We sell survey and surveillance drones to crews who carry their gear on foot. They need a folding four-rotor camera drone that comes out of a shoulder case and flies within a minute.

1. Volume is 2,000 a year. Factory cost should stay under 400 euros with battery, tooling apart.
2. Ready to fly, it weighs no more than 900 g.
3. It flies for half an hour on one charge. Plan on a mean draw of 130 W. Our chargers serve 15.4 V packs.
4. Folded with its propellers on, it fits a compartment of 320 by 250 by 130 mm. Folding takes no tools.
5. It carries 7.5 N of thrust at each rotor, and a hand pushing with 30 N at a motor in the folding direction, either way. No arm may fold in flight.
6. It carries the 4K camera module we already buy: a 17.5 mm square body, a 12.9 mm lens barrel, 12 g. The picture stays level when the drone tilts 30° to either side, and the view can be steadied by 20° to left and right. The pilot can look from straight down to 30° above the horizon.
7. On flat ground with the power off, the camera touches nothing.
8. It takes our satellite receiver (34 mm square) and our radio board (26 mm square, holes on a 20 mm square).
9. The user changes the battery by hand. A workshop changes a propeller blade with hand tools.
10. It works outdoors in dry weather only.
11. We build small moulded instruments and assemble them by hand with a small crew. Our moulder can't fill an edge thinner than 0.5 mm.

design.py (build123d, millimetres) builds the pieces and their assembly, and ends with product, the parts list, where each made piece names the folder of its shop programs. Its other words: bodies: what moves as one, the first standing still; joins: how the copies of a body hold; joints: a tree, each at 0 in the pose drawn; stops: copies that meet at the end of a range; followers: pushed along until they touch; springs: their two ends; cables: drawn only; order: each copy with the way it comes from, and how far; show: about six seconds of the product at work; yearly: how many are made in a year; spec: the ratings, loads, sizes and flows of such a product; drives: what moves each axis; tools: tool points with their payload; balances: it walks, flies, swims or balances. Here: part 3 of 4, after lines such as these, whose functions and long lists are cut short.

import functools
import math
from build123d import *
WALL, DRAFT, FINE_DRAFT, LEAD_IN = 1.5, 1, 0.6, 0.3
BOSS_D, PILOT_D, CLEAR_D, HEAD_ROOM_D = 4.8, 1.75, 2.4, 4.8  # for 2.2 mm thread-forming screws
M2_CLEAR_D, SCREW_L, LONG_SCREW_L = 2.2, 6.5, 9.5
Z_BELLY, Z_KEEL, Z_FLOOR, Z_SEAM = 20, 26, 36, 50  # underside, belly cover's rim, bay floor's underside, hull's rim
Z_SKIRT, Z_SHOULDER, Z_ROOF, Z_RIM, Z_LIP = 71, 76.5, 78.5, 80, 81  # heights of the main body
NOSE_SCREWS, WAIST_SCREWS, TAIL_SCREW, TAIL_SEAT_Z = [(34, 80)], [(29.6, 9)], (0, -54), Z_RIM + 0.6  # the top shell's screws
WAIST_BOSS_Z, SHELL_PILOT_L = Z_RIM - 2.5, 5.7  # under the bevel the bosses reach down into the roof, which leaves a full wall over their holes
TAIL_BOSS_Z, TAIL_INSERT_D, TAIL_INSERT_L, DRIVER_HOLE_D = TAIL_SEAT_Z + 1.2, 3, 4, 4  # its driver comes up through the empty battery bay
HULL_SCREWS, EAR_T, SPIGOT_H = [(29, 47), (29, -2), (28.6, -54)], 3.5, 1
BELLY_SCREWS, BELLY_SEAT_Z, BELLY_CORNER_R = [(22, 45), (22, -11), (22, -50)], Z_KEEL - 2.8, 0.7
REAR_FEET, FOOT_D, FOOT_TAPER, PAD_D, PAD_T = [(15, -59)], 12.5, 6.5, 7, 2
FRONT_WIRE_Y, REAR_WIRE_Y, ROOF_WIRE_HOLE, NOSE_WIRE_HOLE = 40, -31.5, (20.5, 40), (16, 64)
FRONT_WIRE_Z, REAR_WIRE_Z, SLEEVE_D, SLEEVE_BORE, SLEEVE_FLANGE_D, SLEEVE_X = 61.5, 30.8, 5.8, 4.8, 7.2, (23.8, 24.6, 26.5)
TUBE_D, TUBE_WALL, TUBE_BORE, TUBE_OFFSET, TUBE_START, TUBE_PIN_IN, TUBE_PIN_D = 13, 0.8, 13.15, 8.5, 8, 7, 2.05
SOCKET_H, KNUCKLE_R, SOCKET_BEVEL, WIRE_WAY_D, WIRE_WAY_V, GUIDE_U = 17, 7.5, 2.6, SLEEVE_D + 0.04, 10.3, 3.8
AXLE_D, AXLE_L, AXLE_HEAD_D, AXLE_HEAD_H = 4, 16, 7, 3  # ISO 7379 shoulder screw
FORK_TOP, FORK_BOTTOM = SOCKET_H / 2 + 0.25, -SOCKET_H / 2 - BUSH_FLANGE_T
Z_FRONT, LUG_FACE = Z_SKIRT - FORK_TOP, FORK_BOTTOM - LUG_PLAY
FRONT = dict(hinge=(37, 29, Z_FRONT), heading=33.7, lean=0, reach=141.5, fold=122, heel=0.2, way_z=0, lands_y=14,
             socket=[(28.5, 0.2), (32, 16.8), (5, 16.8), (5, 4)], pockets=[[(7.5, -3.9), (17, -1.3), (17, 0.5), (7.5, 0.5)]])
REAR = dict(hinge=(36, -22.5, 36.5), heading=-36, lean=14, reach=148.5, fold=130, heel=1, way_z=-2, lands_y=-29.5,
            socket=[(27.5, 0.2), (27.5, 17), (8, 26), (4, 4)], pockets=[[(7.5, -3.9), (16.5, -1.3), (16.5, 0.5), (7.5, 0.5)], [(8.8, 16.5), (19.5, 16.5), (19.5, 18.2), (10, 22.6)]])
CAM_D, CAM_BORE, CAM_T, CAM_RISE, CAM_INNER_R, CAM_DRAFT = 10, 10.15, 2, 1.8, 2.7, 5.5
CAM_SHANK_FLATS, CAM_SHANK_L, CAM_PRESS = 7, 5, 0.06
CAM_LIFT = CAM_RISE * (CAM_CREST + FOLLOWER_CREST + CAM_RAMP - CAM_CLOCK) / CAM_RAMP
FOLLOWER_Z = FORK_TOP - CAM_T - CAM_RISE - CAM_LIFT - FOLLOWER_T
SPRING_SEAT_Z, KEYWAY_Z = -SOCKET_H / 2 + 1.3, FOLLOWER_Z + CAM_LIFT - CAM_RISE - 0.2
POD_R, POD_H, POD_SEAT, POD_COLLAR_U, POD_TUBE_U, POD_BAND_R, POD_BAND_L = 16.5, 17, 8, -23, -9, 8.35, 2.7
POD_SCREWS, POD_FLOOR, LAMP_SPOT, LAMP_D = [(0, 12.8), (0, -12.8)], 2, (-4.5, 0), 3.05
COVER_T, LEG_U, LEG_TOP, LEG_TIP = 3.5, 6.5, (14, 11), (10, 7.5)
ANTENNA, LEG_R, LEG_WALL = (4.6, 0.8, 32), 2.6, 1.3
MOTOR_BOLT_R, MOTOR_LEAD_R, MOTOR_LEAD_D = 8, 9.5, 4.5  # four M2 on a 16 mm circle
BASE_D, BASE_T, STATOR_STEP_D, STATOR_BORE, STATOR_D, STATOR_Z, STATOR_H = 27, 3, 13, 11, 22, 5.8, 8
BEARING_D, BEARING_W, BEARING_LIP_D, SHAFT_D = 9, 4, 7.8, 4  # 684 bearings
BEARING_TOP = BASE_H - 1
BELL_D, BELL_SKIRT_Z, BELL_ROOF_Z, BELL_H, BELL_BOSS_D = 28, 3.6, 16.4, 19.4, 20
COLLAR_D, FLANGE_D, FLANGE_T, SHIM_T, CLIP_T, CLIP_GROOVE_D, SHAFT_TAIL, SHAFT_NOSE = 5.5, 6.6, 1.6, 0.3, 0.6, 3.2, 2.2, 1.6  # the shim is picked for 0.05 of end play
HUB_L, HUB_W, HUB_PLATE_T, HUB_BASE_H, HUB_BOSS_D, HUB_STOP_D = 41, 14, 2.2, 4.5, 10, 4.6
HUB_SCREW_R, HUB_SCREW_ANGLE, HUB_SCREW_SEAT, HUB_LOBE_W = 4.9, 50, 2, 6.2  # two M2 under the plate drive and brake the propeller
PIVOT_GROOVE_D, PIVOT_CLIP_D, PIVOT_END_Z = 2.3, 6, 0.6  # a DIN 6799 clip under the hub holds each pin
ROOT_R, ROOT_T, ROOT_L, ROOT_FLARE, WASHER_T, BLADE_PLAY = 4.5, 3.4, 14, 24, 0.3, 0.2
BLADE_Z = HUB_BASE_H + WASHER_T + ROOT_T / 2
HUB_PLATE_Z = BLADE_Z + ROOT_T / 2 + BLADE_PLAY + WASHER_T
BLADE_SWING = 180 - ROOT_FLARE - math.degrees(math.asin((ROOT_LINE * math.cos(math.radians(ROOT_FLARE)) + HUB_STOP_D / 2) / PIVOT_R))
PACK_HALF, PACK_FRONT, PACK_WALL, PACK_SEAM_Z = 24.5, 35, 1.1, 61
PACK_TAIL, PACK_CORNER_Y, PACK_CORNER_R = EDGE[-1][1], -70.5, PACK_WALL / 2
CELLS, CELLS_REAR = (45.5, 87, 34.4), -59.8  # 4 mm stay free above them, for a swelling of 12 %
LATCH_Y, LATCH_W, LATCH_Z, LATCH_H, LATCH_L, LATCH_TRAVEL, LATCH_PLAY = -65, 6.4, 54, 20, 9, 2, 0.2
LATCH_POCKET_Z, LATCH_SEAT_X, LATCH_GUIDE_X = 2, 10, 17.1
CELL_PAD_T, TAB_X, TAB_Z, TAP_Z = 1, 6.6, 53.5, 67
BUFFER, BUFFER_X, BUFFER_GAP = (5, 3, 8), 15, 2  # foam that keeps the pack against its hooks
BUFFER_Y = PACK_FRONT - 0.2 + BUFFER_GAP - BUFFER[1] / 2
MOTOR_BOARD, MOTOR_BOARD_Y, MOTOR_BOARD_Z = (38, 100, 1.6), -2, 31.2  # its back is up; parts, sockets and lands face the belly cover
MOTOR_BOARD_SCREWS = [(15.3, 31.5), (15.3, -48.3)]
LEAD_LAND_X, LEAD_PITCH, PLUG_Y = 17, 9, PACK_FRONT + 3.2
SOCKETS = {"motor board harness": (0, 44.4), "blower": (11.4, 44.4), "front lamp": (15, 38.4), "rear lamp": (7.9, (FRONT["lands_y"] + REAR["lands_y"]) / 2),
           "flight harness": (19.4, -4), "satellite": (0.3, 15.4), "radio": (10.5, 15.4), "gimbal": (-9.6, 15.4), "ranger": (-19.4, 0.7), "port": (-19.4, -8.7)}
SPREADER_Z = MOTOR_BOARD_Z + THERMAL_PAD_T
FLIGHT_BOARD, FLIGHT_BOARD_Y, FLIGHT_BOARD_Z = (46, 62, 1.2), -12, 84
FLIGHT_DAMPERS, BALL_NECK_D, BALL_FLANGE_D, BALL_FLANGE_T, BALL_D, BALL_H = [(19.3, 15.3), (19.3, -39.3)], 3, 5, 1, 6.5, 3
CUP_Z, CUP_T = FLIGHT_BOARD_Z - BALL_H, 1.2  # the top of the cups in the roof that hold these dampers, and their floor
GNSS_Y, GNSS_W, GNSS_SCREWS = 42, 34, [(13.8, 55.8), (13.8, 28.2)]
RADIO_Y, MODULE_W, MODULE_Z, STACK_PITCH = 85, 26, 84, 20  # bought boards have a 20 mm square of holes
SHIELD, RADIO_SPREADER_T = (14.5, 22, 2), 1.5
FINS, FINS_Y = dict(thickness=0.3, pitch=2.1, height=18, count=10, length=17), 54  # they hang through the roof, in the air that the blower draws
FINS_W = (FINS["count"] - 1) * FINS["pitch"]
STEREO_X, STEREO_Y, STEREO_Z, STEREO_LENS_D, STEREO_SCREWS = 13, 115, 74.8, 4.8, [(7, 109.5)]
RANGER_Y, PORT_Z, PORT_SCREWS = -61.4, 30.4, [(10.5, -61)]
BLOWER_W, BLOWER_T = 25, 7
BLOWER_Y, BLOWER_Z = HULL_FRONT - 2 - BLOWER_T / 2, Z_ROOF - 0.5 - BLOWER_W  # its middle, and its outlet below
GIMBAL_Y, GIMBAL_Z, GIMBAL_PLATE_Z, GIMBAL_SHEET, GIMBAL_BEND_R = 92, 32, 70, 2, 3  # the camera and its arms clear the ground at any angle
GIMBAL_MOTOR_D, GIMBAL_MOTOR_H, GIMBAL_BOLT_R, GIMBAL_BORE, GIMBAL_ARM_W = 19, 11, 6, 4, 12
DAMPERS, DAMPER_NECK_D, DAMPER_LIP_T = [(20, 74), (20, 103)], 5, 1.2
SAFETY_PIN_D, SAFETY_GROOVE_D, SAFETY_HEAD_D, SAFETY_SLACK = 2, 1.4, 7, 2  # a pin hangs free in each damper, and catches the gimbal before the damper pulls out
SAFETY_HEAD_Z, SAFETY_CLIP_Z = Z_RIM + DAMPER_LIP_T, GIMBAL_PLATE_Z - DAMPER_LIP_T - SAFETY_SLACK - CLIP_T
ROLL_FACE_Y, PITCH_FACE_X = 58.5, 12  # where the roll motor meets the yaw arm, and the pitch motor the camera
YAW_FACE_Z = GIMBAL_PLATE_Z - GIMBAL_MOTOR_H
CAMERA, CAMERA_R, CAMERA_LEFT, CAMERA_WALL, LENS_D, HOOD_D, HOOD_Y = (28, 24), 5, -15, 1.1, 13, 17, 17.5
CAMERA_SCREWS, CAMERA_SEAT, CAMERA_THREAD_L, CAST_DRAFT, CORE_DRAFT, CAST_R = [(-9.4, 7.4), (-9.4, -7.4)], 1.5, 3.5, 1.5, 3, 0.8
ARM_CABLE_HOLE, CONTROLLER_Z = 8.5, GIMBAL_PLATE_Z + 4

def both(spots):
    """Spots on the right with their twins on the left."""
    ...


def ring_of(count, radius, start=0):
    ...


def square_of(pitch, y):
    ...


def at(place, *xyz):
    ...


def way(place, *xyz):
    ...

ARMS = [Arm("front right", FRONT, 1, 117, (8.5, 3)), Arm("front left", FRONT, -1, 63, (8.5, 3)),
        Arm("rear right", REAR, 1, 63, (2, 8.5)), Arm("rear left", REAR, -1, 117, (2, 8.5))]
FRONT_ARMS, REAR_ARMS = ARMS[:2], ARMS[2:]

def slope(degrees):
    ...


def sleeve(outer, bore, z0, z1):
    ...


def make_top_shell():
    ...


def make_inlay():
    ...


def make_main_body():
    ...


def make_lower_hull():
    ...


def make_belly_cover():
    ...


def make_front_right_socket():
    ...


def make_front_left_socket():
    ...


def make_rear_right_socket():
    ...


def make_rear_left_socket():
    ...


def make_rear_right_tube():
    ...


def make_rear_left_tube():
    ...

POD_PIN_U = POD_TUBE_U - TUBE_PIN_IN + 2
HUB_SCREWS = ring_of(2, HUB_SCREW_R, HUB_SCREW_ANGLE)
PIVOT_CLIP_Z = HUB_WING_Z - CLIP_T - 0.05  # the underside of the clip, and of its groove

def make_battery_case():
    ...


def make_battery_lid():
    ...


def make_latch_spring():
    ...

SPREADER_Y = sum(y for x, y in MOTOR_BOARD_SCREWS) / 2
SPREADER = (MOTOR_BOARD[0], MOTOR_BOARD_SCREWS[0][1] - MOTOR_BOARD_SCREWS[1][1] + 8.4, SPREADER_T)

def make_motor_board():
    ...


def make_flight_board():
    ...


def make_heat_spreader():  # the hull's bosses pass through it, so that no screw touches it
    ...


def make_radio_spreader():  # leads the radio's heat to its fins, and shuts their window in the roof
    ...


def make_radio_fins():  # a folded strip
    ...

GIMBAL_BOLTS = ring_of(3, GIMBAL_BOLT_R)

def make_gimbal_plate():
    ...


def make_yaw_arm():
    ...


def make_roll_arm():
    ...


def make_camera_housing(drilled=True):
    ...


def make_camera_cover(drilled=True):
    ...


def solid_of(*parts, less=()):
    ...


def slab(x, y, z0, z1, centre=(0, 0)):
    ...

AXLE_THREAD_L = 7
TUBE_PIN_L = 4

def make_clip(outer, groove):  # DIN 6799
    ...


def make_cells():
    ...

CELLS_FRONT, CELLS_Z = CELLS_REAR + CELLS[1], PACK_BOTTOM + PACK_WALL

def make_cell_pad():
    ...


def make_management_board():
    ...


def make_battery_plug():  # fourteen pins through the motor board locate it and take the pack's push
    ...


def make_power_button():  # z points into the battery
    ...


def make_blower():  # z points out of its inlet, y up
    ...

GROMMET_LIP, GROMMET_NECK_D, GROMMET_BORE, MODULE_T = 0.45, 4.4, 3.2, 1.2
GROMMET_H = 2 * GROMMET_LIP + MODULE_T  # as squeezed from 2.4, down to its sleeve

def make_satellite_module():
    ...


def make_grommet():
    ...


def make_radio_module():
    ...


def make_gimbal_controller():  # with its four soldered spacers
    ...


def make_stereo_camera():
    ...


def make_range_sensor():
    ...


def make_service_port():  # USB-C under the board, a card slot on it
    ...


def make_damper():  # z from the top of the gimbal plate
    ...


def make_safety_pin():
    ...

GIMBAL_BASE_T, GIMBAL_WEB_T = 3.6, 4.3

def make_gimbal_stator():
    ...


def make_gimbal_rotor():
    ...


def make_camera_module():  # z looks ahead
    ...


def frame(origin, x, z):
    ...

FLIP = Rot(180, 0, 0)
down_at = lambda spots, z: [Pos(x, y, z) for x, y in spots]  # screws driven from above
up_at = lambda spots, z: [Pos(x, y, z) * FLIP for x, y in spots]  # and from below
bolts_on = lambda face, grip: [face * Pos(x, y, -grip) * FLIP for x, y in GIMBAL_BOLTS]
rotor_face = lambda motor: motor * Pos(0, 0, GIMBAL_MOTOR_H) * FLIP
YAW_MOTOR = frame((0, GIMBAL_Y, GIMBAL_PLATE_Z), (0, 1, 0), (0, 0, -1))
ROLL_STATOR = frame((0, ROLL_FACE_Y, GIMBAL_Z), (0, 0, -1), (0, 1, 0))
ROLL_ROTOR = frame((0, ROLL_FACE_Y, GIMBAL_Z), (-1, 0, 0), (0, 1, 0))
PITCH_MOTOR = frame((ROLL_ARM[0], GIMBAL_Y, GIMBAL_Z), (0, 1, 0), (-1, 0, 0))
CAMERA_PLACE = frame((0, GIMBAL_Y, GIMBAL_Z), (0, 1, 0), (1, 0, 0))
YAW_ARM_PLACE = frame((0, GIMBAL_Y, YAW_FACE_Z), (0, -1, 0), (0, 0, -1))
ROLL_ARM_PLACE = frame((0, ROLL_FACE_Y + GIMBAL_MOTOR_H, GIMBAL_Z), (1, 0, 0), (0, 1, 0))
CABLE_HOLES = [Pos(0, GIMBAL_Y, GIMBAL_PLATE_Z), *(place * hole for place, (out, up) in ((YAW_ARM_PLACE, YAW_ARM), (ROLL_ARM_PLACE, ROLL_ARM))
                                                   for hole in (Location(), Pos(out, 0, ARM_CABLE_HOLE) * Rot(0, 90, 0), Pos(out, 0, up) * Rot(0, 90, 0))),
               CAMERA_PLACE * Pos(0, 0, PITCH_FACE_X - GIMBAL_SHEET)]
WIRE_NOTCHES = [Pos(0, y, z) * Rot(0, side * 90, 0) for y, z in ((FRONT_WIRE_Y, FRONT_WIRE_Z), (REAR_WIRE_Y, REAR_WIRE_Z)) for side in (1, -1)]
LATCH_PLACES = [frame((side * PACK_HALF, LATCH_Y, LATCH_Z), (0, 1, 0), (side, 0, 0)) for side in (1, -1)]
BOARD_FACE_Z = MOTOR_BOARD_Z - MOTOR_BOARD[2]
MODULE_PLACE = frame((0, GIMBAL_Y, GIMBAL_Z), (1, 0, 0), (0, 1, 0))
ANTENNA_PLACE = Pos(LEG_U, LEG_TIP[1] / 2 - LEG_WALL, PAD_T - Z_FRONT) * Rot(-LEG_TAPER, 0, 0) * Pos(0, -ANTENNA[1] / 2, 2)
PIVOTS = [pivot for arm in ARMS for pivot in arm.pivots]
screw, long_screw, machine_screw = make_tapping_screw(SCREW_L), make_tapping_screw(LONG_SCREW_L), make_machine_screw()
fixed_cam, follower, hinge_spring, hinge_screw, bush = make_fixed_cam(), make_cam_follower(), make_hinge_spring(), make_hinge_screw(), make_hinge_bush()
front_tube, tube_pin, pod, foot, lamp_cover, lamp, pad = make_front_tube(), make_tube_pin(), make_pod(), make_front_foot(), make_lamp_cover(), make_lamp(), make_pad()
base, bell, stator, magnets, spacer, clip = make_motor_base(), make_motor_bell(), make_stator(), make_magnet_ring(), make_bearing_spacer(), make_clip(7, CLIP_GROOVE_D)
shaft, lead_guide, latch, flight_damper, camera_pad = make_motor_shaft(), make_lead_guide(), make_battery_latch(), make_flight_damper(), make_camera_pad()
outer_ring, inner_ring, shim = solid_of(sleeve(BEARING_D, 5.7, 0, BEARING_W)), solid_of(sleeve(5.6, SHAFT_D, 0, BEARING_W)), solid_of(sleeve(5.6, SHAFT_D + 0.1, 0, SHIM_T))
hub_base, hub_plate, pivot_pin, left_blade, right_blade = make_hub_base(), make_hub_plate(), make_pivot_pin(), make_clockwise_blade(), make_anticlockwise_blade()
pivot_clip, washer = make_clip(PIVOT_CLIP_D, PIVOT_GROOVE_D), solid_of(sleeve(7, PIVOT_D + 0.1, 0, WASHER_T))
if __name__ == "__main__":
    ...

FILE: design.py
    antenna, latch_spring, grommet, damper = solid_of(slab(*ANTENNA[:2], 0, ANTENNA[2])), make_latch_spring(), make_grommet(), make_damper()
    buffer, gimbal_stator, gimbal_rotor = solid_of(slab(*BUFFER[:2], 0, BUFFER[2])), make_gimbal_stator(), make_gimbal_rotor()
    lead_sleeve, hinge_sleeve = solid_of(sleeve(MOTOR_LEAD_D - 0.04, 3.5, -POD_FLOOR, BASE_T)), solid_of(sleeve(SLEEVE_FLANGE_D, SLEEVE_BORE, *SLEEVE_X[:2]), sleeve(SLEEVE_D, SLEEVE_BORE, *SLEEVE_X[1:]))
    cable_bush, grommet_sleeve = solid_of(sleeve(GIMBAL_BORE - 0.04, 3, 0, GIMBAL_SHEET)), solid_of(sleeve(GROMMET_BORE, CLEAR_D, 0, GROMMET_H))
    safety_pin, safety_clip = make_safety_pin(), make_clip(SAFETY_HEAD_D, SAFETY_GROOVE_D)
    bearing_places = [arm.motor * Pos(0, 0, z) for arm in ARMS for z in (0, BEARING_TOP - BEARING_W)]
    assembly = Compound(children=[
        Location() * make_main_body(),  # Main body-1
        Location() * make_top_shell(),  # Top shell-1
        Location() * make_inlay(),  # Inlay-1
        Location() * make_lower_hull(),  # Lower hull-1
        Location() * make_belly_cover(),  # Belly cover-1
        *[place * screw for place in up_at(both(NOSE_SCREWS), Z_ROOF) + up_at(both(WAIST_SCREWS), WAIST_BOSS_Z - WALL)],  # Shell screw

        Pos(*TAIL_SCREW, TAIL_BOSS_Z) * FLIP * solid_of(sleeve(TAIL_INSERT_D, 2, -TAIL_INSERT_L, 0)),  # Tail insert-1
        Pos(*TAIL_SCREW, TAIL_SEAT_Z) * FLIP * machine_screw,  # Tail screw-1
        *[place * long_screw for place in up_at(both(HULL_SCREWS), Z_SEAM - EAR_T)],  # Hull screw
        *[place * screw for place in up_at(both(BELLY_SCREWS), BELLY_SEAT_Z)],  # Belly screw
        *[place * pad for place in [arm.pod * Pos(LEG_U, 0, PAD_T - Z_FRONT) for arm in FRONT_ARMS] + down_at(both(REAR_FEET), PAD_T)],  # Rubber pad
        ARMS[0].hinge * make_front_right_socket(),  # Front right socket-1
        ARMS[1].hinge * make_front_left_socket(),  # Front left socket-1
        ARMS[2].hinge * make_rear_right_socket(),  # Rear right socket-1
        ARMS[3].hinge * make_rear_left_socket(),  # Rear left socket-1
        *[arm.cam * fixed_cam for arm in ARMS],  # Fixed cam
        *[arm.hinge * Pos(0, 0, FOLLOWER_Z) * follower for arm in ARMS],  # Cam follower
        *[arm.hinge * Pos(0, 0, SPRING_SEAT_Z) * hinge_spring for arm in ARMS],  # Hinge spring
        *[arm.hinge * Pos(0, 0, FORK_BOTTOM) * bush for arm in ARMS],  # Hinge bush
        *[arm.hinge * Pos(0, 0, FORK_BOTTOM) * FLIP * hinge_screw for arm in ARMS],  # Hinge screw
        *[arm.guide * lead_guide for arm in ARMS],  # Lead guide
        *[arm.tube * front_tube for arm in FRONT_ARMS],  # Front tube
        ARMS[2].tube * make_rear_right_tube(),  # Rear right tube-1
        ARMS[3].tube * make_rear_left_tube(),  # Rear left tube-1
        *[place * tube_pin for arm in ARMS for place in (arm.tube * Pos(TUBE_PIN_IN, 0, -SOCKET_H / 2), arm.pod * Pos(POD_PIN_U, 0, -POD_H / 2))],  # Tube pin
        *[arm.pod * pod for arm in ARMS],  # Pod
        *[arm.pod * Pos(0, 0, -POD_H / 2) * foot for arm in FRONT_ARMS],  # Front foot
        *[arm.pod * Pos(0, 0, -POD_H / 2) * lamp_cover for arm in REAR_ARMS],  # Lamp cover
        *[arm.pod * place * screw for arm in ARMS for place in up_at(POD_SCREWS, -POD_H / 2 - 1.5)],  # Pod screw
        *[arm.pod * Pos(*LAMP_SPOT, 0.5 - POD_H / 2) * FLIP * lamp for arm in ARMS],  # Navigation lamp
        *[arm.pod * ANTENNA_PLACE * antenna for arm in FRONT_ARMS],  # Antenna
        *[arm.motor * base for arm in ARMS],  # Motor base
        *[arm.motor * Pos(MOTOR_LEAD_R, 0) * lead_sleeve for arm in ARMS],  # Motor lead sleeve
        *[place * hinge_sleeve for place in WIRE_NOTCHES],  # Hinge lead sleeve
        *[arm.motor * stator for arm in ARMS],  # Motor stator
        *[arm.bell * bell for arm in ARMS],  # Motor bell
        *[arm.motor * magnets for arm in ARMS],  # Motor magnet ring
        *[arm.motor * shaft for arm in ARMS],  # Motor shaft
        *[place * outer_ring for place in bearing_places],  # Bearing outer ring
        *[place * inner_ring for place in bearing_places],  # Bearing inner ring
        *[arm.motor * Pos(0, 0, BEARING_W) * spacer for arm in ARMS],  # Bearing spacer
        *[arm.motor * Pos(0, 0, -SHIM_T) * shim for arm in ARMS],  # Shaft shim
        *[arm.motor * Pos(0, 0, -SHIM_T - CLIP_T) * clip for arm in ARMS],  # Shaft clip
        *[arm.motor * place * machine_screw for arm in ARMS for place in up_at(ring_of(4, MOTOR_BOLT_R, 45), -POD_FLOOR)],  # Motor screw, thread lock
        *[arm.hub * hub_base for arm in ARMS],  # Hub base
        *[arm.hub * place * machine_screw for arm in ARMS for place in down_at(HUB_SCREWS, HUB_SCREW_SEAT)],  # Hub screw, thread lock
        *[arm.hub * Pos(0, 0, HUB_PLATE_Z) * hub_plate for arm in ARMS],  # Hub plate
        *[pivot * pivot_pin for pivot in PIVOTS],  # Pivot pin
        *[pivot * Pos(0, 0, PIVOT_CLIP_Z) * Rot(0, 0, 180) * pivot_clip for pivot in PIVOTS],  # Pivot clip
        *[pivot * Pos(0, 0, z) * washer for pivot in PIVOTS for z in (HUB_BASE_H, HUB_PLATE_Z - WASHER_T)],  # Pivot washer
        *[place * right_blade for arm in ARMS if arm.spin > 0 for place in arm.blades],  # Anticlockwise blade
        *[place * left_blade for arm in ARMS if arm.spin < 0 for place in arm.blades],  # Clockwise blade
        Location() * make_battery_case(),  # Battery case-1
        Location() * make_battery_lid(),  # Battery lid-1
        Pos(0, CELLS_REAR + CELLS[1] / 2, CELLS_Z) * make_cells(),  # Battery cells-1
        Location() * make_cell_pad(),  # Cell pad-1
        Location() * make_management_board(),  # Battery management board-1
        frame((0, PACK_TAIL, PACK_SEAM_Z), (1, 0, 0), (0, 1, 0)) * make_power_button(),  # Power button-1
        *[place * latch for place in LATCH_PLACES],  # Battery latch
        *[place * Pos(0, 0, LATCH_SEAT_X - PACK_HALF) * latch_spring for place in LATCH_PLACES],  # Latch spring
        *[place * buffer for place in down_at(both([(BUFFER_X, BUFFER_Y)]), Z_FLOOR + WALL + 1)],  # Battery buffer
        Pos(0, MOTOR_BOARD_Y, MOTOR_BOARD_Z) * Rot(0, 180, 0) * make_motor_board(),  # Motor board-1
        Location() * make_battery_plug(),  # Battery plug-1
        Pos(0, SPREADER_Y) * solid_of(slab(SPREADER[0] - 2, SPREADER[1] - 15, MOTOR_BOARD_Z, SPREADER_Z)),  # Thermal pad-1
        Pos(0, SPREADER_Y, SPREADER_Z) * make_heat_spreader(),  # Heat spreader-1
        *[place * screw for place in up_at(both(MOTOR_BOARD_SCREWS), BOARD_FACE_Z)],  # Motor board screw
        frame((0, BLOWER_Y, BLOWER_Z + BLOWER_W / 2), (-1, 0, 0), (0, 1, 0)) * make_blower(),  # Blower-1
        Pos(0, FLIGHT_BOARD_Y, FLIGHT_BOARD_Z) * make_flight_board(),  # Flight board-1
        *[place * flight_damper for place in down_at(both(FLIGHT_DAMPERS), CUP_Z)],  # Flight board damper
        Pos(0, GNSS_Y, MODULE_Z + GROMMET_LIP) * make_satellite_module(),  # Satellite module-1
        *[place * grommet for place in down_at(both(GNSS_SCREWS), MODULE_Z)],  # Grommet
        *[place * grommet_sleeve for place in down_at(both(GNSS_SCREWS), MODULE_Z)],  # Grommet sleeve
        Pos(0, 0, Z_RIM) * make_radio_spreader(),  # Radio spreader-1
        Pos(-FINS_W / 2, FINS_Y, Z_RIM - FINS["height"]) * make_radio_fins(),  # Radio fins-1
        Pos(0, RADIO_Y) * solid_of(slab(*SHIELD[:2], Z_RIM + RADIO_SPREADER_T, MODULE_Z - SHIELD[2])),  # Radio pad-1
        Pos(0, RADIO_Y, MODULE_Z) * make_radio_module(),  # Radio module-1
        *[place * screw for place in down_at(both(GNSS_SCREWS), MODULE_Z + GROMMET_H) + down_at(square_of(STACK_PITCH, RADIO_Y), MODULE_Z + MODULE_T)],  # Module screw
        Location() * make_stereo_camera(),  # Stereo camera-1
        Location() * make_service_port(),  # Service port-1
        *[place * screw for place in up_at(both(STEREO_SCREWS), Z_ROOF - 1.5) + up_at(both(PORT_SCREWS), PORT_Z - 1)],  # Sensor screw
        Pos(0, RANGER_Y, Z_BELLY + 1.3) * make_range_sensor(),  # Range sensor-1
        *[place * damper for place in down_at(both(DAMPERS), GIMBAL_PLATE_Z + GIMBAL_SHEET)],  # Gimbal damper
        *[place * safety_pin for place in down_at(both(DAMPERS), 0)],  # Gimbal safety pin
        *[Pos(x, y, SAFETY_CLIP_Z) * Rot(0, 0, 180 if x > 0 else 0) * safety_clip for x, y in both(DAMPERS)],  # Gimbal safety clip
        Pos(0, 0, GIMBAL_PLATE_Z) * make_gimbal_plate(),  # Gimbal plate-1
        Pos(0, GIMBAL_Y, CONTROLLER_Z) * make_gimbal_controller(),  # Gimbal controller-1
        *[place * machine_screw for place in down_at(square_of(STACK_PITCH, GIMBAL_Y), CONTROLLER_Z + 1)],  # Controller screw
        *[place * gimbal_stator for place in (YAW_MOTOR, ROLL_STATOR, PITCH_MOTOR)],  # Gimbal motor stator
        *[place * gimbal_rotor for place in (YAW_MOTOR, ROLL_ROTOR, PITCH_MOTOR)],  # Gimbal motor rotor
        *[place * machine_screw for face in (YAW_MOTOR, rotor_face(YAW_MOTOR), ROLL_STATOR, rotor_face(ROLL_ROTOR), PITCH_MOTOR) for place in bolts_on(face, GIMBAL_SHEET)],  # Gimbal screw
        *[place * machine_screw for place in bolts_on(rotor_face(PITCH_MOTOR), CAMERA_WALL)],  # Camera mount screw
        YAW_ARM_PLACE * make_yaw_arm(),  # Yaw arm-1
        ROLL_ARM_PLACE * make_roll_arm(),  # Roll arm-1
        *[place * cable_bush for place in CABLE_HOLES],  # Cable bush
        CAMERA_PLACE * make_camera_housing(),  # Camera housing-1
        CAMERA_PLACE * make_camera_cover(),  # Camera cover-1
        MODULE_PLACE * make_camera_module(),  # Camera module-1
        *[MODULE_PLACE * Rot(0, 0, turn) * camera_pad for turn in (0, 180)],  # Camera pad
        *[CAMERA_PLACE * place * machine_screw for place in up_at(CAMERA_SCREWS, -CAMERA_SEAT)],  # Camera screw
    ])


# ================================================================ the product
def copies(piece, first, count=1):
    return [f"{piece}-{first + k}" for k in range(count)]


def made(name, material, finish, **more):
    return {name: {"folder": name.lower().replace(" ", "_").replace("-", "_"), "material": material, "finish": finish, **more}}


def thread(male, d, pitch, start, end):
    return {"male": male, "d": d, "pitch": pitch, "from": list(start), "to": list(end)}


def unit(name, finish, material, grams, **more):
    return {"bought": name, "finish": finish, "material": material, "grams": grams, **more}


NYLON, BLACK, ANODISED = "PA6-GF30", "#1b1b1d plastic", "black anodised"
# The gimbal motors' own stops, which lie evenly about the middle of each range, keep their leads from winding up while the power is off.
GIMBAL_MOTOR = "brushless gimbal motor 1504, 12 V, 0.015 N m at stall, hollow shaft, with bearings, magnetic encoder and end stops at 100 degrees each way"
ROTOR_MOTOR = "frameless brushless outrunner motor 2208, 12 slots, 14 poles, 850 rpm/V, 15.4 V 12 A, sensorless"

pieces = {
    **made("Main body", NYLON, BLACK), **made("Top shell", "PC-ABS", "#4c4d52 plastic"), **made("Inlay", "PC", "#6d7078 plastic"),
    **made("Lower hull", NYLON, BLACK), **made("Belly cover", NYLON, BLACK),
    **{k: v for arm in ARMS for k, v in made(f"{arm.name.capitalize()} socket", NYLON, "#242426 plastic").items()},
    **made("Fixed cam", "sintered steel", "blackened steel", threads=[thread(False, 3, 0.5, (0, 0, -CAM_T), (0, 0, CAM_SHANK_L))]),
    **made("Cam follower", "alloy steel 42CrMo4", "blackened steel"),
    **made("Hinge spring", "spring steel", "zinc steel"), **made("Latch spring", "stainless steel 304", "stainless steel"),
    **{k: v for name in ("Front tube", "Rear right tube", "Rear left tube") for k, v in made(name, "carbon fibre (CFRP)", BLACK).items()},
    **made("Pod", NYLON, BLACK), **made("Front foot", NYLON, BLACK), **made("Lamp cover", "PC", "#55575c plastic"),
    **made("Motor base", "aluminium 6061-T6", ANODISED, threads=[thread(False, 2, 0.4, (x, y, 0), (x, y, BASE_T)) for x, y in ring_of(4, MOTOR_BOLT_R, 45)]),
    **made("Motor bell", "aluminium 6061-T6", ANODISED, threads=[thread(False, 2, 0.4, (x, y, BELL_H), (x, y, BELL_ROOF_Z)) for x, y in HUB_SCREWS]),
    **made("Bearing spacer", "aluminium 6061-T6", "aluminium"), **made("Motor shaft", "stainless steel 303", "stainless steel"),
    **made("Hub base", NYLON, BLACK), **made("Hub plate", NYLON, "#242426 plastic"), **made("Pivot pin", "stainless steel 304", "blackened steel"),
    **made("Anticlockwise blade", NYLON, "#202022 plastic"), **made("Clockwise blade", NYLON, "#202022 plastic"),
    **made("Battery case", "PC-ABS V0", BLACK), **made("Battery lid", "PC-ABS V0", BLACK), **made("Battery latch", "acetal (POM)", "#4c4d52 plastic"),
    **made("Motor board", "FR4", "green"), **made("Flight board", "FR4", "green"), **made("Heat spreader", "aluminium 5052-H32", "aluminium"),
    **made("Radio spreader", "aluminium 1050-H14", "aluminium"), **made("Radio fins", "aluminium 1050-H14", "aluminium"),
    **made("Gimbal plate", "aluminium 5052-H32", ANODISED, threads=[thread(False, 2, 0.4, (x, y, 0), (x, y, GIMBAL_SHEET)) for x, y in square_of(STACK_PITCH, GIMBAL_Y)]),
    **made("Yaw arm", "aluminium 5052-H32", ANODISED), **made("Roll arm", "aluminium 5052-H32", ANODISED),
    **made("Camera housing", "aluminium A380", "#4c4d52 paint", threads=[thread(False, 2, 0.4, (x, y, 0), (x, y, CAMERA_THREAD_L)) for x, y in CAMERA_SCREWS]),
    **made("Camera cover", "aluminium A380", "#4c4d52 paint"),
    **{name: {"bought": f"TAPPING 2.2x{SCREW_L}", "finish": "blackened steel"} for name in ("Shell screw", "Belly screw", "Pod screw", "Motor board screw", "Module screw", "Sensor screw")},
    "Hull screw": {"bought": f"TAPPING 2.2x{LONG_SCREW_L}", "finish": "blackened steel"},
    **{name: {"bought": "ISO7045 M2x5", "finish": "blackened steel"} for name in ("Motor screw, thread lock", "Hub screw, thread lock", "Controller screw", "Gimbal screw", "Camera mount screw", "Camera screw", "Tail screw")},
    # the insert is heat-set; it is drawn at its hole's size, without the 3.5 mm knurl that melts in
    "Tail insert": {"bought": f"INSERT M2x{TAIL_INSERT_L}"}, "Tube pin": {"bought": f"ISO2338 2x{TUBE_PIN_L}"},
    "Rubber pad": {"bought": f"FOOT {PAD_D}x{PAD_T}"}, "Navigation lamp": {"bought": "LED 3"}, "Shaft clip": {"bought": f"DIN6799 {CLIP_GROOVE_D}"}, "Pivot clip": {"bought": f"DIN6799 {PIVOT_GROOVE_D}"},
    "Bearing outer ring": {"bought": "BEARING 684"}, "Bearing inner ring": {"bought": "BEARING 684"},
    "Hinge screw": unit("shoulder screw ISO 7379 4 x 16, M3, with locking patch", "blackened steel", "alloy steel 42CrMo4", 2.7, threads=[thread(True, 3, 0.5, (0, 0, -AXLE_L), (0, 0, -AXLE_L - AXLE_THREAD_L))]),
    "Hinge bush": unit("flanged plain bush 4 x 5.5 x 3", "#b9b9b4 plastic", "acetal (POM)", 0.1), "Lead guide": unit("nylon cable bush 5.8 x 0.5, 4.2 long, with rounded mouths", BLACK, "PA6", 0.04),
    "Shaft shim": unit("shim washer 4.1 x 5.6 x 0.3", "brass", "brass C260", 0.03), "Pivot washer": unit("PTFE thrust washer 3.1 x 7 x 0.3", "#303032 plastic", "PTFE", 0.02),
    "Motor stator": unit(ROTOR_MOTOR, "copper", "electrical steel M270-35A", 15), "Motor magnet ring": unit(ROTOR_MOTOR, "zinc steel", "mild steel S235", 8),
    "Antenna": unit("printed dipole antenna 2.4 and 5.8 GHz", "#1f5a32 plastic", "FR4", 0.4),
    "Battery cells": unit("lithium polymer battery 4S 15.4 V 5 Ah, 77 Wh, pouch cells with thermistor", "aluminium", "aluminium 1050-H14", 288),
    "Battery management board": unit("4S protection and balancing board 60 A with fuse, power switch transistors and blade socket", "#1f5a32 plastic", "FR4", 8),
    "Cell pad": unit("self-adhesive polycarbonate insulating sheet 1 mm", "#303032 plastic", "PC V0", 1.7),
    "Motor lead sleeve": unit("chloroprene cable sleeve 4.5 x 0.5, 5 long", "#303032 rubber", "rubber CR", 0.04), "Hinge lead sleeve": unit("flanged chloroprene cable sleeve 5.8 x 0.5, 2.7 long", "#303032 rubber", "rubber CR", 0.05),
    "Cable bush": unit("chloroprene cable sleeve 4 x 0.5, 2 long", "#303032 rubber", "rubber CR", 0.02),
    "Power button": unit("sealed push button switch 6 mm, 50 mA", "#4c4d52 plastic", "PC", 0.4),
    "Battery plug": unit("eight-blade battery connector 60 A with solder pins", BLACK, "PBT-GF30 V0", 5), "Battery buffer": unit("self-adhesive EPDM foam pad 5 x 8 x 3", "#303032 rubber", "foam", 0.02),
    "Thermal pad": unit("thermal pad 0.5 mm, 3 W/mK", "#7fa6c9 plastic", "silicone", 2.5), "Radio pad": unit("thermal pad 0.5 mm, 3 W/mK", "#7fa6c9 plastic", "silicone", 0.4),
    "Camera pad": unit("soft thermal pad 2.5 mm, 3 W/mK", "#7fa6c9 plastic", "silicone", 0.8),
    "Blower": unit("blower fan 25 x 25 x 7, 3.3 V 0.4 W", BLACK, "PBT-GF30", 4),
    "Satellite module": unit("GNSS receiver module with patch antenna, 5 V", "#c9a583 plastic", "FR4", 12),
    "Grommet": unit("silicone damping grommet M2", "#303032 rubber", "silicone", 0.1), "Grommet sleeve": unit("spacer sleeve 2.4 x 3.2 x 2.1", "brass", "brass C360", 0.06),
    "Radio module": unit("control and video radio transceiver board 2.4 and 5.8 GHz, 5 V 4 W", "#1f5a32 plastic", "FR4", 7),
    "Stereo camera": unit("stereo obstacle camera module, 5 V", BLACK, "PC", 3),
    "Range sensor": unit("infrared range sensor module with window, 3.3 V", "#3a1216 plastic", "PC", 0.8),
    "Service port": unit("USB-C and microSD socket board with ESD protection", "zinc steel", "FR4", 2),
    "Gimbal damper": unit("silicone damping ball for gimbals", "#303032 rubber", "silicone", 0.35), "Flight board damper": unit("silicone damping ball for flight controllers, 30 Shore A", "#303032 rubber", "silicone", 0.12),
    "Gimbal safety pin": unit("nylon anti-drop pin 2 x 17 for gimbal dampers", BLACK, "PA6", 0.1),
    "Gimbal safety clip": unit("retaining clip 7 x 0.6 for 2 mm anti-drop pins", "stainless steel", "stainless spring steel 301", 0.15),
    "Gimbal controller": unit("three-axis gimbal controller with motor drivers and an input for the camera's inertial sensor, 4S", "#1f5a32 plastic", "FR4", 3),
    "Gimbal motor stator": unit(GIMBAL_MOTOR, "#2c2c30 paint", "aluminium 6061-T6", 5, threads=[thread(False, 2, 0.4, (x, y, 0), (x, y, GIMBAL_BASE_T)) for x, y in GIMBAL_BOLTS]),
    "Gimbal motor rotor": unit(GIMBAL_MOTOR, "#4c4d52 paint", "aluminium 6061-T6", 4, threads=[thread(False, 2, 0.4, (x, y, GIMBAL_MOTOR_H), (x, y, GIMBAL_MOTOR_H - GIMBAL_WEB_T)) for x, y in GIMBAL_BOLTS]),
    "Camera module": unit("4K camera module with lens and inertial sensor, 5 V", "#0c0c14 plastic", "aluminium 6061-T6", 12),
}

bodies, joins, joints, stops, followers, springs, drives, arm_groups, propeller_steps = {"frame": ["Main body-1"]}, [], [], [], [], [], [], [], []


def put(names, direction, travel=30):
    return {"put": names if isinstance(names, list) else [names], "from": list(direction), "travel": travel}


def first(name):
    return {"put": [name]}


UP, DOWN = (0, 0, 1), (0, 0, -1)
blade_joints = lambda arm: [f"{arm.name} blade {k}" for k in (1, 2)]


def stowed(arm, aim):
    """Joint values that lay both blades side by side, aim degrees from the arm's line toward the body's tail or nose."""
    across = math.degrees(math.atan2(*way(arm.pod.inverse() * arm.hub, 1, 0, 0)[1::-1]))
    turn = (arm.hand * aim - 90 - across + 90) % 180 - 90
    toward = 1 if math.cos(math.radians(across + turn + 90 - arm.hand * aim)) > 0 else -1
    values = [toward * end * 86 * arm.spin - lead for end, lead in zip((1, -1), arm.blade_angles)]
    return {f"{arm.name} rotor": round(arm.spin * turn, 1), **dict(zip(blade_joints(arm), values))}


REAR_STOWED = {k: v for arm in REAR_ARMS for k, v in stowed(arm, 140).items()}
FRONT_STOWED = {k: v for arm in FRONT_ARMS for k, v in stowed(arm, 180).items()}
REAR_FOLDED = {f"{arm.name} fold": REAR["fold"] for arm in REAR_ARMS}

for n, arm in enumerate(ARMS, 1):
    front, twin = arm.sizes is FRONT, (n + 1) // 2  # twin: its number among the arms of its hand
    one = lambda piece: f"{piece}-{n}"
    two = lambda piece: copies(piece, 2 * n - 1, 2)
    socket_copy = f"{arm.name.capitalize()} socket-1"
    tube_copy, cover = (one("Front tube"), one("Front foot")) if front else (f"{arm.name.capitalize()} tube-1", f"Lamp cover-{n - 2}")
    shaft = one("Motor shaft")
    blades = copies("Anticlockwise blade" if arm.spin > 0 else "Clockwise blade", 2 * twin - 1, 2)
    outer, inner, pins, washers = two("Bearing outer ring"), two("Bearing inner ring"), two("Tube pin"), copies("Pivot washer", 4 * n - 3, 4)
    hub_screws, pivot_pins, pivot_clips = two("Hub screw, thread lock"), two("Pivot pin"), two("Pivot clip")
    motor_screws = copies("Motor screw, thread lock", 4 * n - 3, 4)
    fold, detent, rotor = f"{arm.name} fold", f"{arm.name} detent", f"{arm.name} rotor"
    arm_body, axis, along = f"{arm.name} arm", way(arm.hinge, 0, 0, 1), way(arm.hinge, 1, 0, 0)
    against = way(arm.hinge, 0, 0, -1)

    bodies[arm_body] = [socket_copy, tube_copy, cover, *pins, *outer, *motor_screws, *two("Pod screw"), *map(one, ["Antenna", "Rubber pad"] * front),
                        *map(one, ["Hinge bush", "Hinge spring", "Lead guide", "Pod", "Navigation lamp", "Motor base", "Motor stator", "Motor lead sleeve", "Bearing spacer"])]
    bodies[detent] = [one("Cam follower")]
    bodies[rotor] = [shaft, *inner, *hub_screws, *pivot_pins, *pivot_clips, *washers, *map(one, ["Motor bell", "Motor magnet ring", "Shaft shim", "Shaft clip", "Hub base", "Hub plate"])]
    # The cam's and the bush's press only keeps them in during assembly: hexagon, flanges, screw and spring carry the loads.
    joins += [[one("Fixed cam"), "Main body-1" if front else "Lower hull-1", "press"], [one("Hinge bush"), socket_copy, "press"],
              [tube_copy, socket_copy, "glue"], [tube_copy, one("Pod"), "glue"], [pins[0], socket_copy, "glue"], [pins[1], one("Pod"), "glue"],
              [one("Motor lead sleeve"), one("Motor base"), "glue"], [one("Lead guide"), socket_copy, "glue"], [one("Hinge lead sleeve"), "Main body-1" if front else "Lower hull-1", "glue"],
              [one("Navigation lamp"), cover, "glue"], [one("Motor stator"), one("Motor base"), "glue"], [one("Motor magnet ring"), one("Motor bell"), "glue"],
              [shaft, one("Motor bell"), "press"], [one("Shaft clip"), shaft, "snap"],
              *([ring, one("Motor base"), "press"] for ring in outer), *([ring, shaft, "press"] for ring in inner),
              *([clip_copy, pin, "snap"] for clip_copy, pin in zip(pivot_clips, pivot_pins))]
    joins += [[one("Antenna"), cover, "glue"], [one("Rubber pad"), cover, "glue"]] if front else [[one("Rubber pad"), "Belly cover-1", "glue"]]
    joints += [{"name": fold, "type": "hinge", "on": "frame", "moves": arm_body, "at": at(arm.hinge, 0, 0, 0), "axis": way(arm.hinge, 0, 0, -arm.hand), "range": [0, arm.sizes["fold"]],
                "holds_by": [one("Cam follower"), one("Fixed cam")], "lifted": True, "after": {**REAR_STOWED, **REAR_FOLDED, **FRONT_STOWED} if front else REAR_STOWED},
               {"name": detent, "type": "slide", "on": arm_body, "moves": detent, "at": at(arm.hinge, 0, 0, FOLLOWER_Z), "axis": axis, "range": [CAM_LIFT - CAM_RISE - 0.1, CAM_LIFT]},
               {"name": rotor, "type": "hinge", "on": arm_body, "moves": rotor, "at": at(arm.motor, 0, 0, 0), "axis": (0, 0, arm.spin)}]
    stops += [{"joint": fold, "at": 0, "between": [socket_copy, "Main body-1" if front else "Lower hull-1"]},
              {"joint": fold, "at": arm.sizes["fold"], "between": [tube_copy, "Main body-1" if front else "Lower hull-1"]}]
    followers.append({"joint": detent, "between": [one("Cam follower"), one("Fixed cam")], "toward": 1})
    springs.append({"copy": one("Hinge spring"), "from": [arm_body, at(arm.hinge, 0, 0, SPRING_SEAT_Z)], "to": [detent, at(arm.hinge, 0, 0, FOLLOWER_Z)]})
    drives.append({"joint": rotor, "by": [one("Motor stator"), one("Motor magnet ring")], "rated": 0.07, "peak": 0.13, "speed": 8000 * 6})
    for name, blade_copy, pivot, lead in zip(blade_joints(arm), blades, arm.pivots, arm.blade_angles):
        bodies[name], ends = [blade_copy], [round(-BLADE_SWING - lead, 1), round(BLADE_SWING - lead, 1)]
        joints.append({"name": name, "type": "hinge", "on": rotor, "moves": name, "at": at(pivot, 0, 0, BLADE_Z), "axis": (0, 0, arm.spin), "range": ends, "holds_by": "load"})
        stops += [{"joint": name, "at": end, "between": [blade_copy, one("Hub plate")]} for end in ends]

    arm_groups += [
        # the upper bearing is pressed on the shaft by its inner ring; the bell goes on last, with an anvil under the shaft's tail, so that no ball takes the force
        {"group": f"{arm.name} shaft", "steps": [first(shaft), put([outer[1], inner[1]], DOWN)]},
        {"group": f"{arm.name} bell", "steps": [first(one("Motor bell")), put(one("Motor magnet ring"), DOWN)]},
        {"group": f"{arm.name} motor", "steps": [first(one("Motor base")), put(f"@{arm.name} shaft", DOWN), put(one("Bearing spacer"), DOWN), put([outer[0], inner[0]], DOWN), put(one("Motor stator"), UP), put(one("Motor lead sleeve"), DOWN),
                                                 put(f"@{arm.name} bell", UP), put(one("Shaft shim"), DOWN), put(one("Shaft clip"), way(arm.motor, -1, 0, 0))]},
        {"group": f"{arm.name} foot", "steps": [first(cover), put(one("Navigation lamp"), UP), *([put(one("Antenna"), UP, 45), put(one("Rubber pad"), DOWN)] if front else [])]},
        {"group": arm_body, "steps": [first(socket_copy), put(one("Hinge bush"), against), put(one("Lead guide"), way(arm.hinge, -1, 0, 0)), put(tube_copy, along), put(pins[0], against), put(one("Pod"), along), put(pins[1], DOWN),
                                      put(f"@{arm.name} motor", UP), put(motor_screws, DOWN), put(f"@{arm.name} foot", DOWN), put(two("Pod screw"), DOWN),
                                      put(one("Hinge spring"), axis), put(one("Cam follower"), axis), put(one("Fixed cam"), axis), put(one("Hinge screw"), against)]}]
    propeller_steps += [put(one("Hub base"), UP), put(hub_screws, UP), put(washers[::2], UP), put(blades, UP), put(washers[1::2], UP), put(one("Hub plate"), UP), put(pivot_pins, UP),
                        *(put(clip_copy, way(pivot, 1, 0, 0), 15) for clip_copy, pivot in zip(pivot_clips, arm.pivots))]

bodies |= {"battery": ["Battery case-1", "Battery lid-1", "Battery cells-1", "Cell pad-1", "Battery management board-1", "Power button-1", *copies("Latch spring", 1, 2)],
           "right latch": ["Battery latch-1"], "left latch": ["Battery latch-2"],
           "yaw": ["Gimbal motor rotor-1", "Yaw arm-1", "Gimbal motor stator-2", *copies("Gimbal screw", 4, 6), *copies("Cable bush", 2, 3)],
           "roll": ["Gimbal motor rotor-2", "Roll arm-1", "Gimbal motor stator-3", *copies("Gimbal screw", 10, 6), *copies("Cable bush", 5, 3)],
           "camera": ["Gimbal motor rotor-3", "Camera housing-1", "Camera cover-1", "Camera module-1", "Cable bush-8", *copies("Camera pad", 1, 2), *copies("Camera mount screw", 1, 3), *copies("Camera screw", 1, 2)]}
joins += [["Inlay-1", "Top shell-1", "glue"], ["Tail insert-1", "Top shell-1", "press"], ["Radio spreader-1", "Main body-1", "glue"], ["Radio pad-1", "Radio spreader-1", "glue"],
          ["Radio fins-1", "Radio spreader-1", "glue"], ["Heat spreader-1", "Thermal pad-1", "glue"],
          *([buffer_copy, "Lower hull-1", "glue"] for buffer_copy in copies("Battery buffer", 1, 2)), *([pad_copy, "Camera module-1", "glue"] for pad_copy in copies("Camera pad", 1, 2)),
          ["Battery lid-1", "Battery case-1", "weld"], ["Battery cells-1", "Battery case-1", "glue"], ["Cell pad-1", "Battery cells-1", "glue"], ["Battery management board-1", "Cell pad-1", "glue"],
          ["Power button-1", "Battery case-1", "glue"], ["Battery plug-1", "Motor board-1", "solder"], ["Thermal pad-1", "Motor board-1", "glue"], ["Range sensor-1", "Belly cover-1", "glue"],
          *([f"Cable bush-{n}", sheet, "glue"] for n, sheet in enumerate(["Gimbal plate-1", *["Yaw arm-1"] * 3, *["Roll arm-1"] * 3, "Camera housing-1"], 1)),
          ["Camera module-1", "Camera housing-1", "glue"], *([grommet_copy, "Satellite module-1", "snap"] for grommet_copy in copies("Grommet", 1, 4)),
          *([damper_copy, holder, "snap"] for damper_copy in copies("Gimbal damper", 1, 4) for holder in ("Gimbal plate-1", "Main body-1")),
          *([f"Gimbal safety pin-{n}", f"Gimbal damper-{n}", "rests"] for n in range(1, 5)), *([f"Gimbal safety clip-{n}", f"Gimbal safety pin-{n}", "snap"] for n in range(1, 5)),
          *([damper_copy, holder, "snap"] for damper_copy in copies("Flight board damper", 1, 4) for holder in ("Flight board-1", "Main body-1"))]
joints.append({"name": "battery", "type": "slide", "on": "frame", "moves": "battery", "at": (0, 0, LATCH_Z), "axis": (0, -1, 0), "range": [0, PACK_FRONT - PACK_TAIL], "comes_out": True,
               "after": {"right latch": LATCH_TRAVEL, "left latch": LATCH_TRAVEL}, "holds_by": ["Battery latch-1", "Main body-1"]})
stops.append({"joint": "battery", "at": 0, "between": ["Battery case-1", "Lower hull-1"]})

for n, (name, place) in enumerate(zip(("right latch", "left latch"), LATCH_PLACES), 1):
    joints.append({"name": name, "type": "slide", "on": "battery", "moves": name, "at": at(place, 0, 0, 0), "axis": way(place, 0, 0, -1), "range": [0, LATCH_TRAVEL]})
    stops += [{"joint": name, "at": end, "between": [bodies[name][0], "Battery case-1"]} for end in (0, LATCH_TRAVEL)]
    springs.append({"copy": f"Latch spring-{n}", "from": ["battery", at(place, 0, 0, LATCH_SEAT_X - PACK_HALF)], "to": [name, at(place, 0, 0, LATCH_POCKET_Z)]})
for n, (name, on, moves, axis, ends) in enumerate([("gimbal yaw", "frame", "yaw", (0, 0, 1), [-25, 25]), ("gimbal roll", "yaw", "roll", (0, 1, 0), [-35, 35]), ("gimbal pitch", "roll", "camera", (1, 0, 0), [-135, 45])], 1):
    joints.append({"name": name, "type": "hinge", "on": on, "moves": moves, "at": at((YAW_MOTOR, ROLL_STATOR, PITCH_MOTOR)[n - 1], 0, 0, GIMBAL_BASE_T), "axis": axis, "range": ends})
    drives.append({"joint": name, "by": [f"Gimbal motor stator-{n}", f"Gimbal motor rotor-{n}"], "rated": 0.008, "peak": 0.015, "speed": 100})

gimbal_motor = lambda n: [f"Gimbal motor stator-{n}", f"Gimbal motor rotor-{n}"]
order = [
    *arm_groups,
    {"group": "top", "steps": [first("Top shell-1"), put("Inlay-1", DOWN), put("Tail insert-1", DOWN)]},
    {"group": "satellite", "steps": [first("Satellite module-1"), put(copies("Grommet", 1, 4), UP), put(copies("Grommet sleeve", 1, 4), UP)]},
    {"group": "power", "steps": [first("Motor board-1"), put("Battery plug-1", UP), *({"put": [layer], "path": [[0, 0, 3], [0, -100, 0]]} for layer in ("Thermal pad-1", "Heat spreader-1"))]},
    {"group": "cooler", "steps": [first("Radio spreader-1"), put("Radio fins-1", DOWN), put("Radio pad-1", UP)]},
    {"group": "flight", "steps": [first("Flight board-1"), put(copies("Flight board damper", 1, 4), DOWN)]},
    {"group": "hull", "steps": [first("Lower hull-1"), put(copies("Battery buffer", 1, 2), (0, -1, 0), 10)]},
    {"group": "sensor", "steps": [first("Camera module-1"), put("Camera pad-1", DOWN), put("Camera pad-2", UP)]},
    {"group": "belly", "steps": [first("Belly cover-1"), put("Range sensor-1", UP), put(copies("Rubber pad", 3, 2), DOWN)]},
    {"group": "cells", "steps": [first("Battery cells-1"), put("Cell pad-1", (0, 1, 0)), put("Battery management board-1", (0, 1, 0))]},
    {"group": "battery", "steps": [first("Battery case-1"), put("@cells", UP, 40), put(copies("Battery latch", 1, 2), UP),
                                   {"put": ["Latch spring-1"], "from": UP, "travel": 30}, {"put": ["Latch spring-2"], "from": UP, "travel": 30}, put("Power button-1", UP), put("Battery lid-1", UP)]},
    {"group": "camera", "steps": [first("Camera housing-1"), put("Cable bush-8", (-1, 0, 0)), put(gimbal_motor(3), (1, 0, 0)), put(copies("Camera mount screw", 1, 3), (-1, 0, 0)), put("@sensor", (-1, 0, 0)),
                                  put("Camera cover-1", (-1, 0, 0)), put(copies("Camera screw", 1, 2), (-1, 0, 0))]},
    {"group": "roll", "steps": [first("Roll arm-1"), put("Cable bush-5", (0, -1, 0)), put(copies("Cable bush", 6, 2), (1, 0, 0)), put(gimbal_motor(2), (0, -1, 0)), put(copies("Gimbal screw", 10, 3), (0, 1, 0)), put("@camera", (-1, 0, 0), 50), put(copies("Gimbal screw", 13, 3), (1, 0, 0))]},
    {"group": "yaw", "steps": [first("Yaw arm-1"), put("Cable bush-2", UP), put(copies("Cable bush", 3, 2), (0, -1, 0))]},
    {"group": "gimbal", "steps": [first("Gimbal plate-1"), put("Cable bush-1", UP), put(gimbal_motor(1), DOWN), put(copies("Gimbal screw", 1, 3), UP), put("Gimbal controller-1", UP), put(copies("Controller screw", 1, 4), UP),
                                  put("@yaw", DOWN), put(copies("Gimbal screw", 4, 3), DOWN), put("@roll", DOWN, 40), put(copies("Gimbal screw", 7, 3), (0, -1, 0)), put(copies("Gimbal damper", 1, 4), UP)]},
    {"group": "airframe", "steps": [
        first("Main body-1"), {"put": ["Stereo camera-1"], "path": [[0, -6, 0], [0, 0, -30]]}, put(copies("Sensor screw", 1, 2), DOWN),
        put("@cooler", UP), put("Radio module-1", UP), put("@satellite", UP), put(copies("Module screw", 1, 8), UP), put("@flight", UP),
        put("@gimbal", DOWN, 60), put(copies("Gimbal safety pin", 1, 4), UP),
        *(put(f"Gimbal safety clip-{n}", (math.copysign(1, x), 0, 0)) for n, (x, y) in enumerate(both(DAMPERS), 1)), put("Blower-1", DOWN),
        *(put(f"@{arm.name} arm", DOWN, 60) for arm in FRONT_ARMS), put(copies("Hinge lead sleeve", 1, 2), DOWN),
        put("@hull", DOWN, 60), put(copies("Hull screw", 1, 6), DOWN),
        put("@power", DOWN), put(copies("Motor board screw", 1, 4), DOWN), put("Service port-1", DOWN), put(copies("Sensor screw", 3, 2), DOWN),
        *({"put": [f"@{arm.name} arm"], "path": [way(arm.hinge, 0, 0, -CAM_SHANK_L - 1), way(arm.hinge, 40, 0, 0)]} for arm in REAR_ARMS), put(copies("Hinge lead sleeve", 3, 2), DOWN),
        # the motor board lies open here: the motors' leads are soldered to it, and the plugs put in
        put("@belly", DOWN), put(copies("Belly screw", 1, 6), DOWN),
        put("@top", UP), put(copies("Shell screw", 1, 4), DOWN), {"put": ["Tail screw-1"], "path": [[0, 0, -12], [0, -30, 0]]}]},
    first("@battery"), {**put("@airframe", (0, 1, 0), 115), "aside": {"Battery latch-1": [-LATCH_TRAVEL, 0, 0], "Battery latch-2": [LATCH_TRAVEL, 0, 0]}},
    *propeller_steps,
]


# Supply rails and what they feed:
#   15.4 V 60 A   cells, with their three balance taps and thermistor > protection board with fuse and switch transistors, worked by the power button > blade plug > motor board
#                 motor board: four three-phase bridges, each through three 20 AWG leads to its rotor motor (6.2 A rated, 12 A peak; 51 A with all else); no brakes or encoders
#                 each bridge has a shunt and amplifier: its controller holds the current to 12 A, and its comparator shuts the gates at 25 A
#   15.4 V 1.5 A  fuse on the motor board > harness > flight board > gimbal controller, whose three drivers feed the gimbal motors (1 A in all);
#                 it reads their encoders and, by a lead of its own, the camera's inertial sensor
#   15.4 V 3 A    second fuse on the motor board > harness > the flight board's converter alone (1.3 A at most), so that a fault in the gimbal can't stop the flight
#   5 V 3 A       converter on the flight board > satellite module; radio module with its two antennas > camera module, stereo camera and card slot
#   3.3 V 0.6 A   regulator on the flight board > controller, inertial sensor, compass (at the tail, away from plug and blower), barometer, inlay lamps and range sensor
#   3.3 V 2 A     converter on the motor board > four speed controllers with their amplifiers, four navigation lamps and the blower
# A drone has no stop button: the motors stop on a disarm command or when their command line falls silent, and the power button cuts the pack.
# Each signal cable is a bundle of thin wires or a flat cable, supply and return included, and is given by its thickness
PHASE_D, SIGNAL_D, GIMBAL_LEAD_D = 1.5, 1.1, 0.9
LAND_Z, SOCKET_Z = BOARD_FACE_Z - PHASE_D / 2, FLIGHT_BOARD_Z + FLIGHT_BOARD[2] + 1.5
UPRIGHT_MOUTH_Z, MOUTH = BOARD_FACE_Z - 4.3, 2.6  # JST SH sockets: their height, and from their middle to their mouth
BELLY_LANE_Z, FLOOR_LANE_Z, NOSE_LANE_Z, ROOF_LANE_Z = Z_BELLY + 1.9, Z_FLOOR - 1.2, Z_ROOF - 2.5, Z_RIM + RADIO_SPREADER_T + 0.8
COIL_TURNS, COIL_R, COIL_CORNERS = 3.5, 5.1, 6
LEAD_LOOP = 2.5  # how far the gimbal's leads stand off an arm where they turn into a bush
YAW_LANE_Z, ROLL_LANE_Y = YAW_FACE_Z - GIMBAL_SHEET - 1, ROLL_FACE_Y + GIMBAL_MOTOR_H + GIMBAL_SHEET + 1.2


def on(body, *points, place=Location(), side=1):
    return [(body, Vector(at(place, side * x, y, z))) for x, y, z in points]


def cable(d, finish, corners, bend=4):
    """A cable that runs straight between corners and rounds each with a radius of bend diameters."""
    ways = [(b - a).normalized() for (_, a), (_, b) in zip(corners, corners[1:])]
    wanted = [0, *(bend * d * slope(a.get_angle(b) / 2) for a, b in zip(ways, ways[1:])), 0]
    share = [min(1, (b - a).length / (wanted[k] + wanted[k + 1] + 1e-9)) for k, ((_, a), (_, b)) in enumerate(zip(corners, corners[1:]))]
    through = [(*corners[0], ways[0])]
    for k, (body, corner) in enumerate(corners[1:-1], 1):
        back = wanted[k] * min(share[k - 1], share[k])
        through += [(body, corner - ways[k - 1] * back, ways[k - 1]), (body, corner + ways[k] * back, ways[k])]
    through.append((*corners[-1], ways[-1]))
    kept = [point for point, after in zip(through, through[1:]) if (after[1] - point[1]).length > 0.3] + through[-1:]
    return {"d": d, "finish": finish, "through": [[body, [round(v, 2) for v in spot], [round(v, 3) for v in heading]] for body, spot, heading in kept]}


def along_arm(arm, v, z, coil_start):
    """From the pod to the socket's heel, v and z off the wire way's middle. In the tube the leads are heat-set to a coil with 45 mm of slack:
    it pays out the 21 mm that folding takes, and draws them back. They are bonded in the sleeves at both ends, so that no joint is pulled."""
    start, end, count = arm.sizes["reach"] - 30, TUBE_START + 22, round(COIL_TURNS * COIL_CORNERS)
    coil = [(start + (end - start) * k / count, arm.hand * (TUBE_OFFSET + COIL_R * math.cos(a)), COIL_R * math.sin(a))
            for k in range(count + 1) for a in [math.radians(coil_start + 360 * k / COIL_CORNERS)]]
    return on(f"{arm.name} arm", *coil, *((u, arm.hand * (WIRE_WAY_V + v), arm.sizes["way_z"] + z) for u in (TUBE_START + 8, GUIDE_U - 2)), place=arm.hinge)


def into_socket(name, step=0):
    """Along the belly, and up into an upright socket of the motor board."""
    x, y = SOCKETS[name]
    return [(x, y + step, BELLY_LANE_Z), (x, y + step, UPRIGHT_MOUTH_Z)]


cables = []
for arm in ARMS:
    body, side, front = f"{arm.name} arm", arm.side, arm.sizes is FRONT
    for k, finish in enumerate(("red rubber", "yellow rubber", "black rubber"), -1):
        v, land_y = 1.5 * k, arm.sizes["lands_y"] + k * LEAD_PITCH
        x = MOTOR_LEAD_R + (0.45 if k else -0.9)
        motor = on(body, (x, 0.8 * k, POD_SEAT + STATOR_Z - 2), (x, 0.8 * k, 0), (POD_COLLAR_U + 6, 1.5 * k, 0), place=arm.pod)
        if front:
            inside = [(29, FRONT_WIRE_Y + v, FRONT_WIRE_Z - 0.3), (18.5 - v / 3, FRONT_WIRE_Y + v, FRONT_WIRE_Z - 0.3), (21.7 - v, 39.6, LAND_Z - 1.2), (21.7 - v, land_y + 5.5, LAND_Z - 0.6)]
        else:
            inside = [(28.4, REAR_WIRE_Y + v, REAR_WIRE_Z + 0.8), (20.6, REAR_WIRE_Y + v, LAND_Z + 0.4), (19, land_y - 3 * k, LAND_Z - 0.3)][:3 if k else 2]
        cables.append(cable(PHASE_D, finish, motor + along_arm(arm, -v if front else v, -0.55, 72 * k) + on("frame", *inside, (LEAD_LAND_X, land_y, LAND_Z - 0.1), side=side)))
    lamp = on(body, (*LAMP_SPOT, -4.5), (*LAMP_SPOT, 0.2), (POD_COLLAR_U + 6, 0, -1.8), place=arm.pod) + along_arm(arm, -0.7, 0.9, 144)
    if front:
        inside = [(29, FRONT_WIRE_Y - 0.6, FRONT_WIRE_Z + 1), (19.5, FRONT_WIRE_Y - 0.6, FRONT_WIRE_Z + 1), (23, 37.8, BELLY_LANE_Z), *into_socket("front lamp", 1)]
    else:
        inside = [(28.4, REAR_WIRE_Y + 0.6, REAR_WIRE_Z + 1.6), (21, REAR_WIRE_Y + 0.6, REAR_WIRE_Z + 0.8), (21.5, -22, UPRIGHT_MOUTH_Z + 1), (14, -14, BELLY_LANE_Z), *into_socket("rear lamp")]
    cables.append(cable(SIGNAL_D, "white rubber", lamp + on("frame", *inside, side=side)))
    if front:
        coax = on(body, (0, -0.2, ANTENNA[2]), (0, -1, Z_FRONT - PAD_T - 4.75), place=arm.pod * ANTENNA_PLACE) + on(body, (POD_COLLAR_U + 6, 1.8, -2.5), place=arm.pod) + along_arm(arm, 0.7, 0.9, 216)
        inside = [(29, FRONT_WIRE_Y + 0.6, FRONT_WIRE_Z + 0.9), (20.3, 40.6, FRONT_WIRE_Z + 0.9), (21.5, 39, MODULE_Z + 1), (19, RADIO_Y, MODULE_Z + 1), (MODULE_W / 2, RADIO_Y, MODULE_Z + 1)]
        cables.append(cable(SIGNAL_D, "grey rubber", coax + on("frame", *inside, side=side)))


def up_the_nose(x, y, socket_name, lane):
    """Up through the roof at x and y, and back along the flight board to a socket in its side."""
    socket_x, socket_y = SOCKETS[socket_name]
    mouth = math.copysign(abs(socket_x) + MOUTH, socket_x)
    return [(x, y, Z_SKIRT + 2), (x, y, SOCKET_Z), (lane, 22, SOCKET_Z), (lane, socket_y, SOCKET_Z), (mouth, socket_y, SOCKET_Z)]


def from_front_socket(name, *points, across=0):
    x, y = SOCKETS[name]
    return on("frame", (x + across, y + MOUTH, SOCKET_Z), (x + across, y + MOUTH + 2.5, SOCKET_Z), *points)


def over_the_board(x, y):
    """Forward between heat spreader and floor along x, and up beside the battery's plug at y."""
    return [(x, 14 - x / 2, FLOOR_LANE_Z), (-21, 27, FLOOR_LANE_Z - 0.8), (-21, y, FLOOR_LANE_Z - 0.8), (-21, y, Z_SEAM), (-16.5, y + 2, FRONT_WIRE_Z)]


def round_the_board(name, x):
    """From a socket at the motor board's front, and up past its edge at x."""
    edge = MOTOR_BOARD_Y + MOTOR_BOARD[1] / 2 + 0.9
    return [*into_socket(name)[::-1], (x, edge, BELLY_LANE_Z), (x, edge, MOTOR_BOARD_Z + 1), (x, edge - 3, Z_FLOOR + 3)]


def folded_tab(x, z):
    """From the cells through the management board, and down onto its face."""
    return on("battery", (x, CELLS_FRONT, z), (x, CELLS_FRONT + 3.3, z), (x, CELLS_FRONT + 3.3, z - 2.2), (x, CELLS_FRONT + CELL_PAD_T + 1.1, z - 4))


port = [(-7.4, -57, PORT_Z), (-7.4, -57, FLOOR_LANE_Z), *over_the_board(-7.4, 40.6)]
nose_x, nose_y = NOSE_WIRE_HOLE
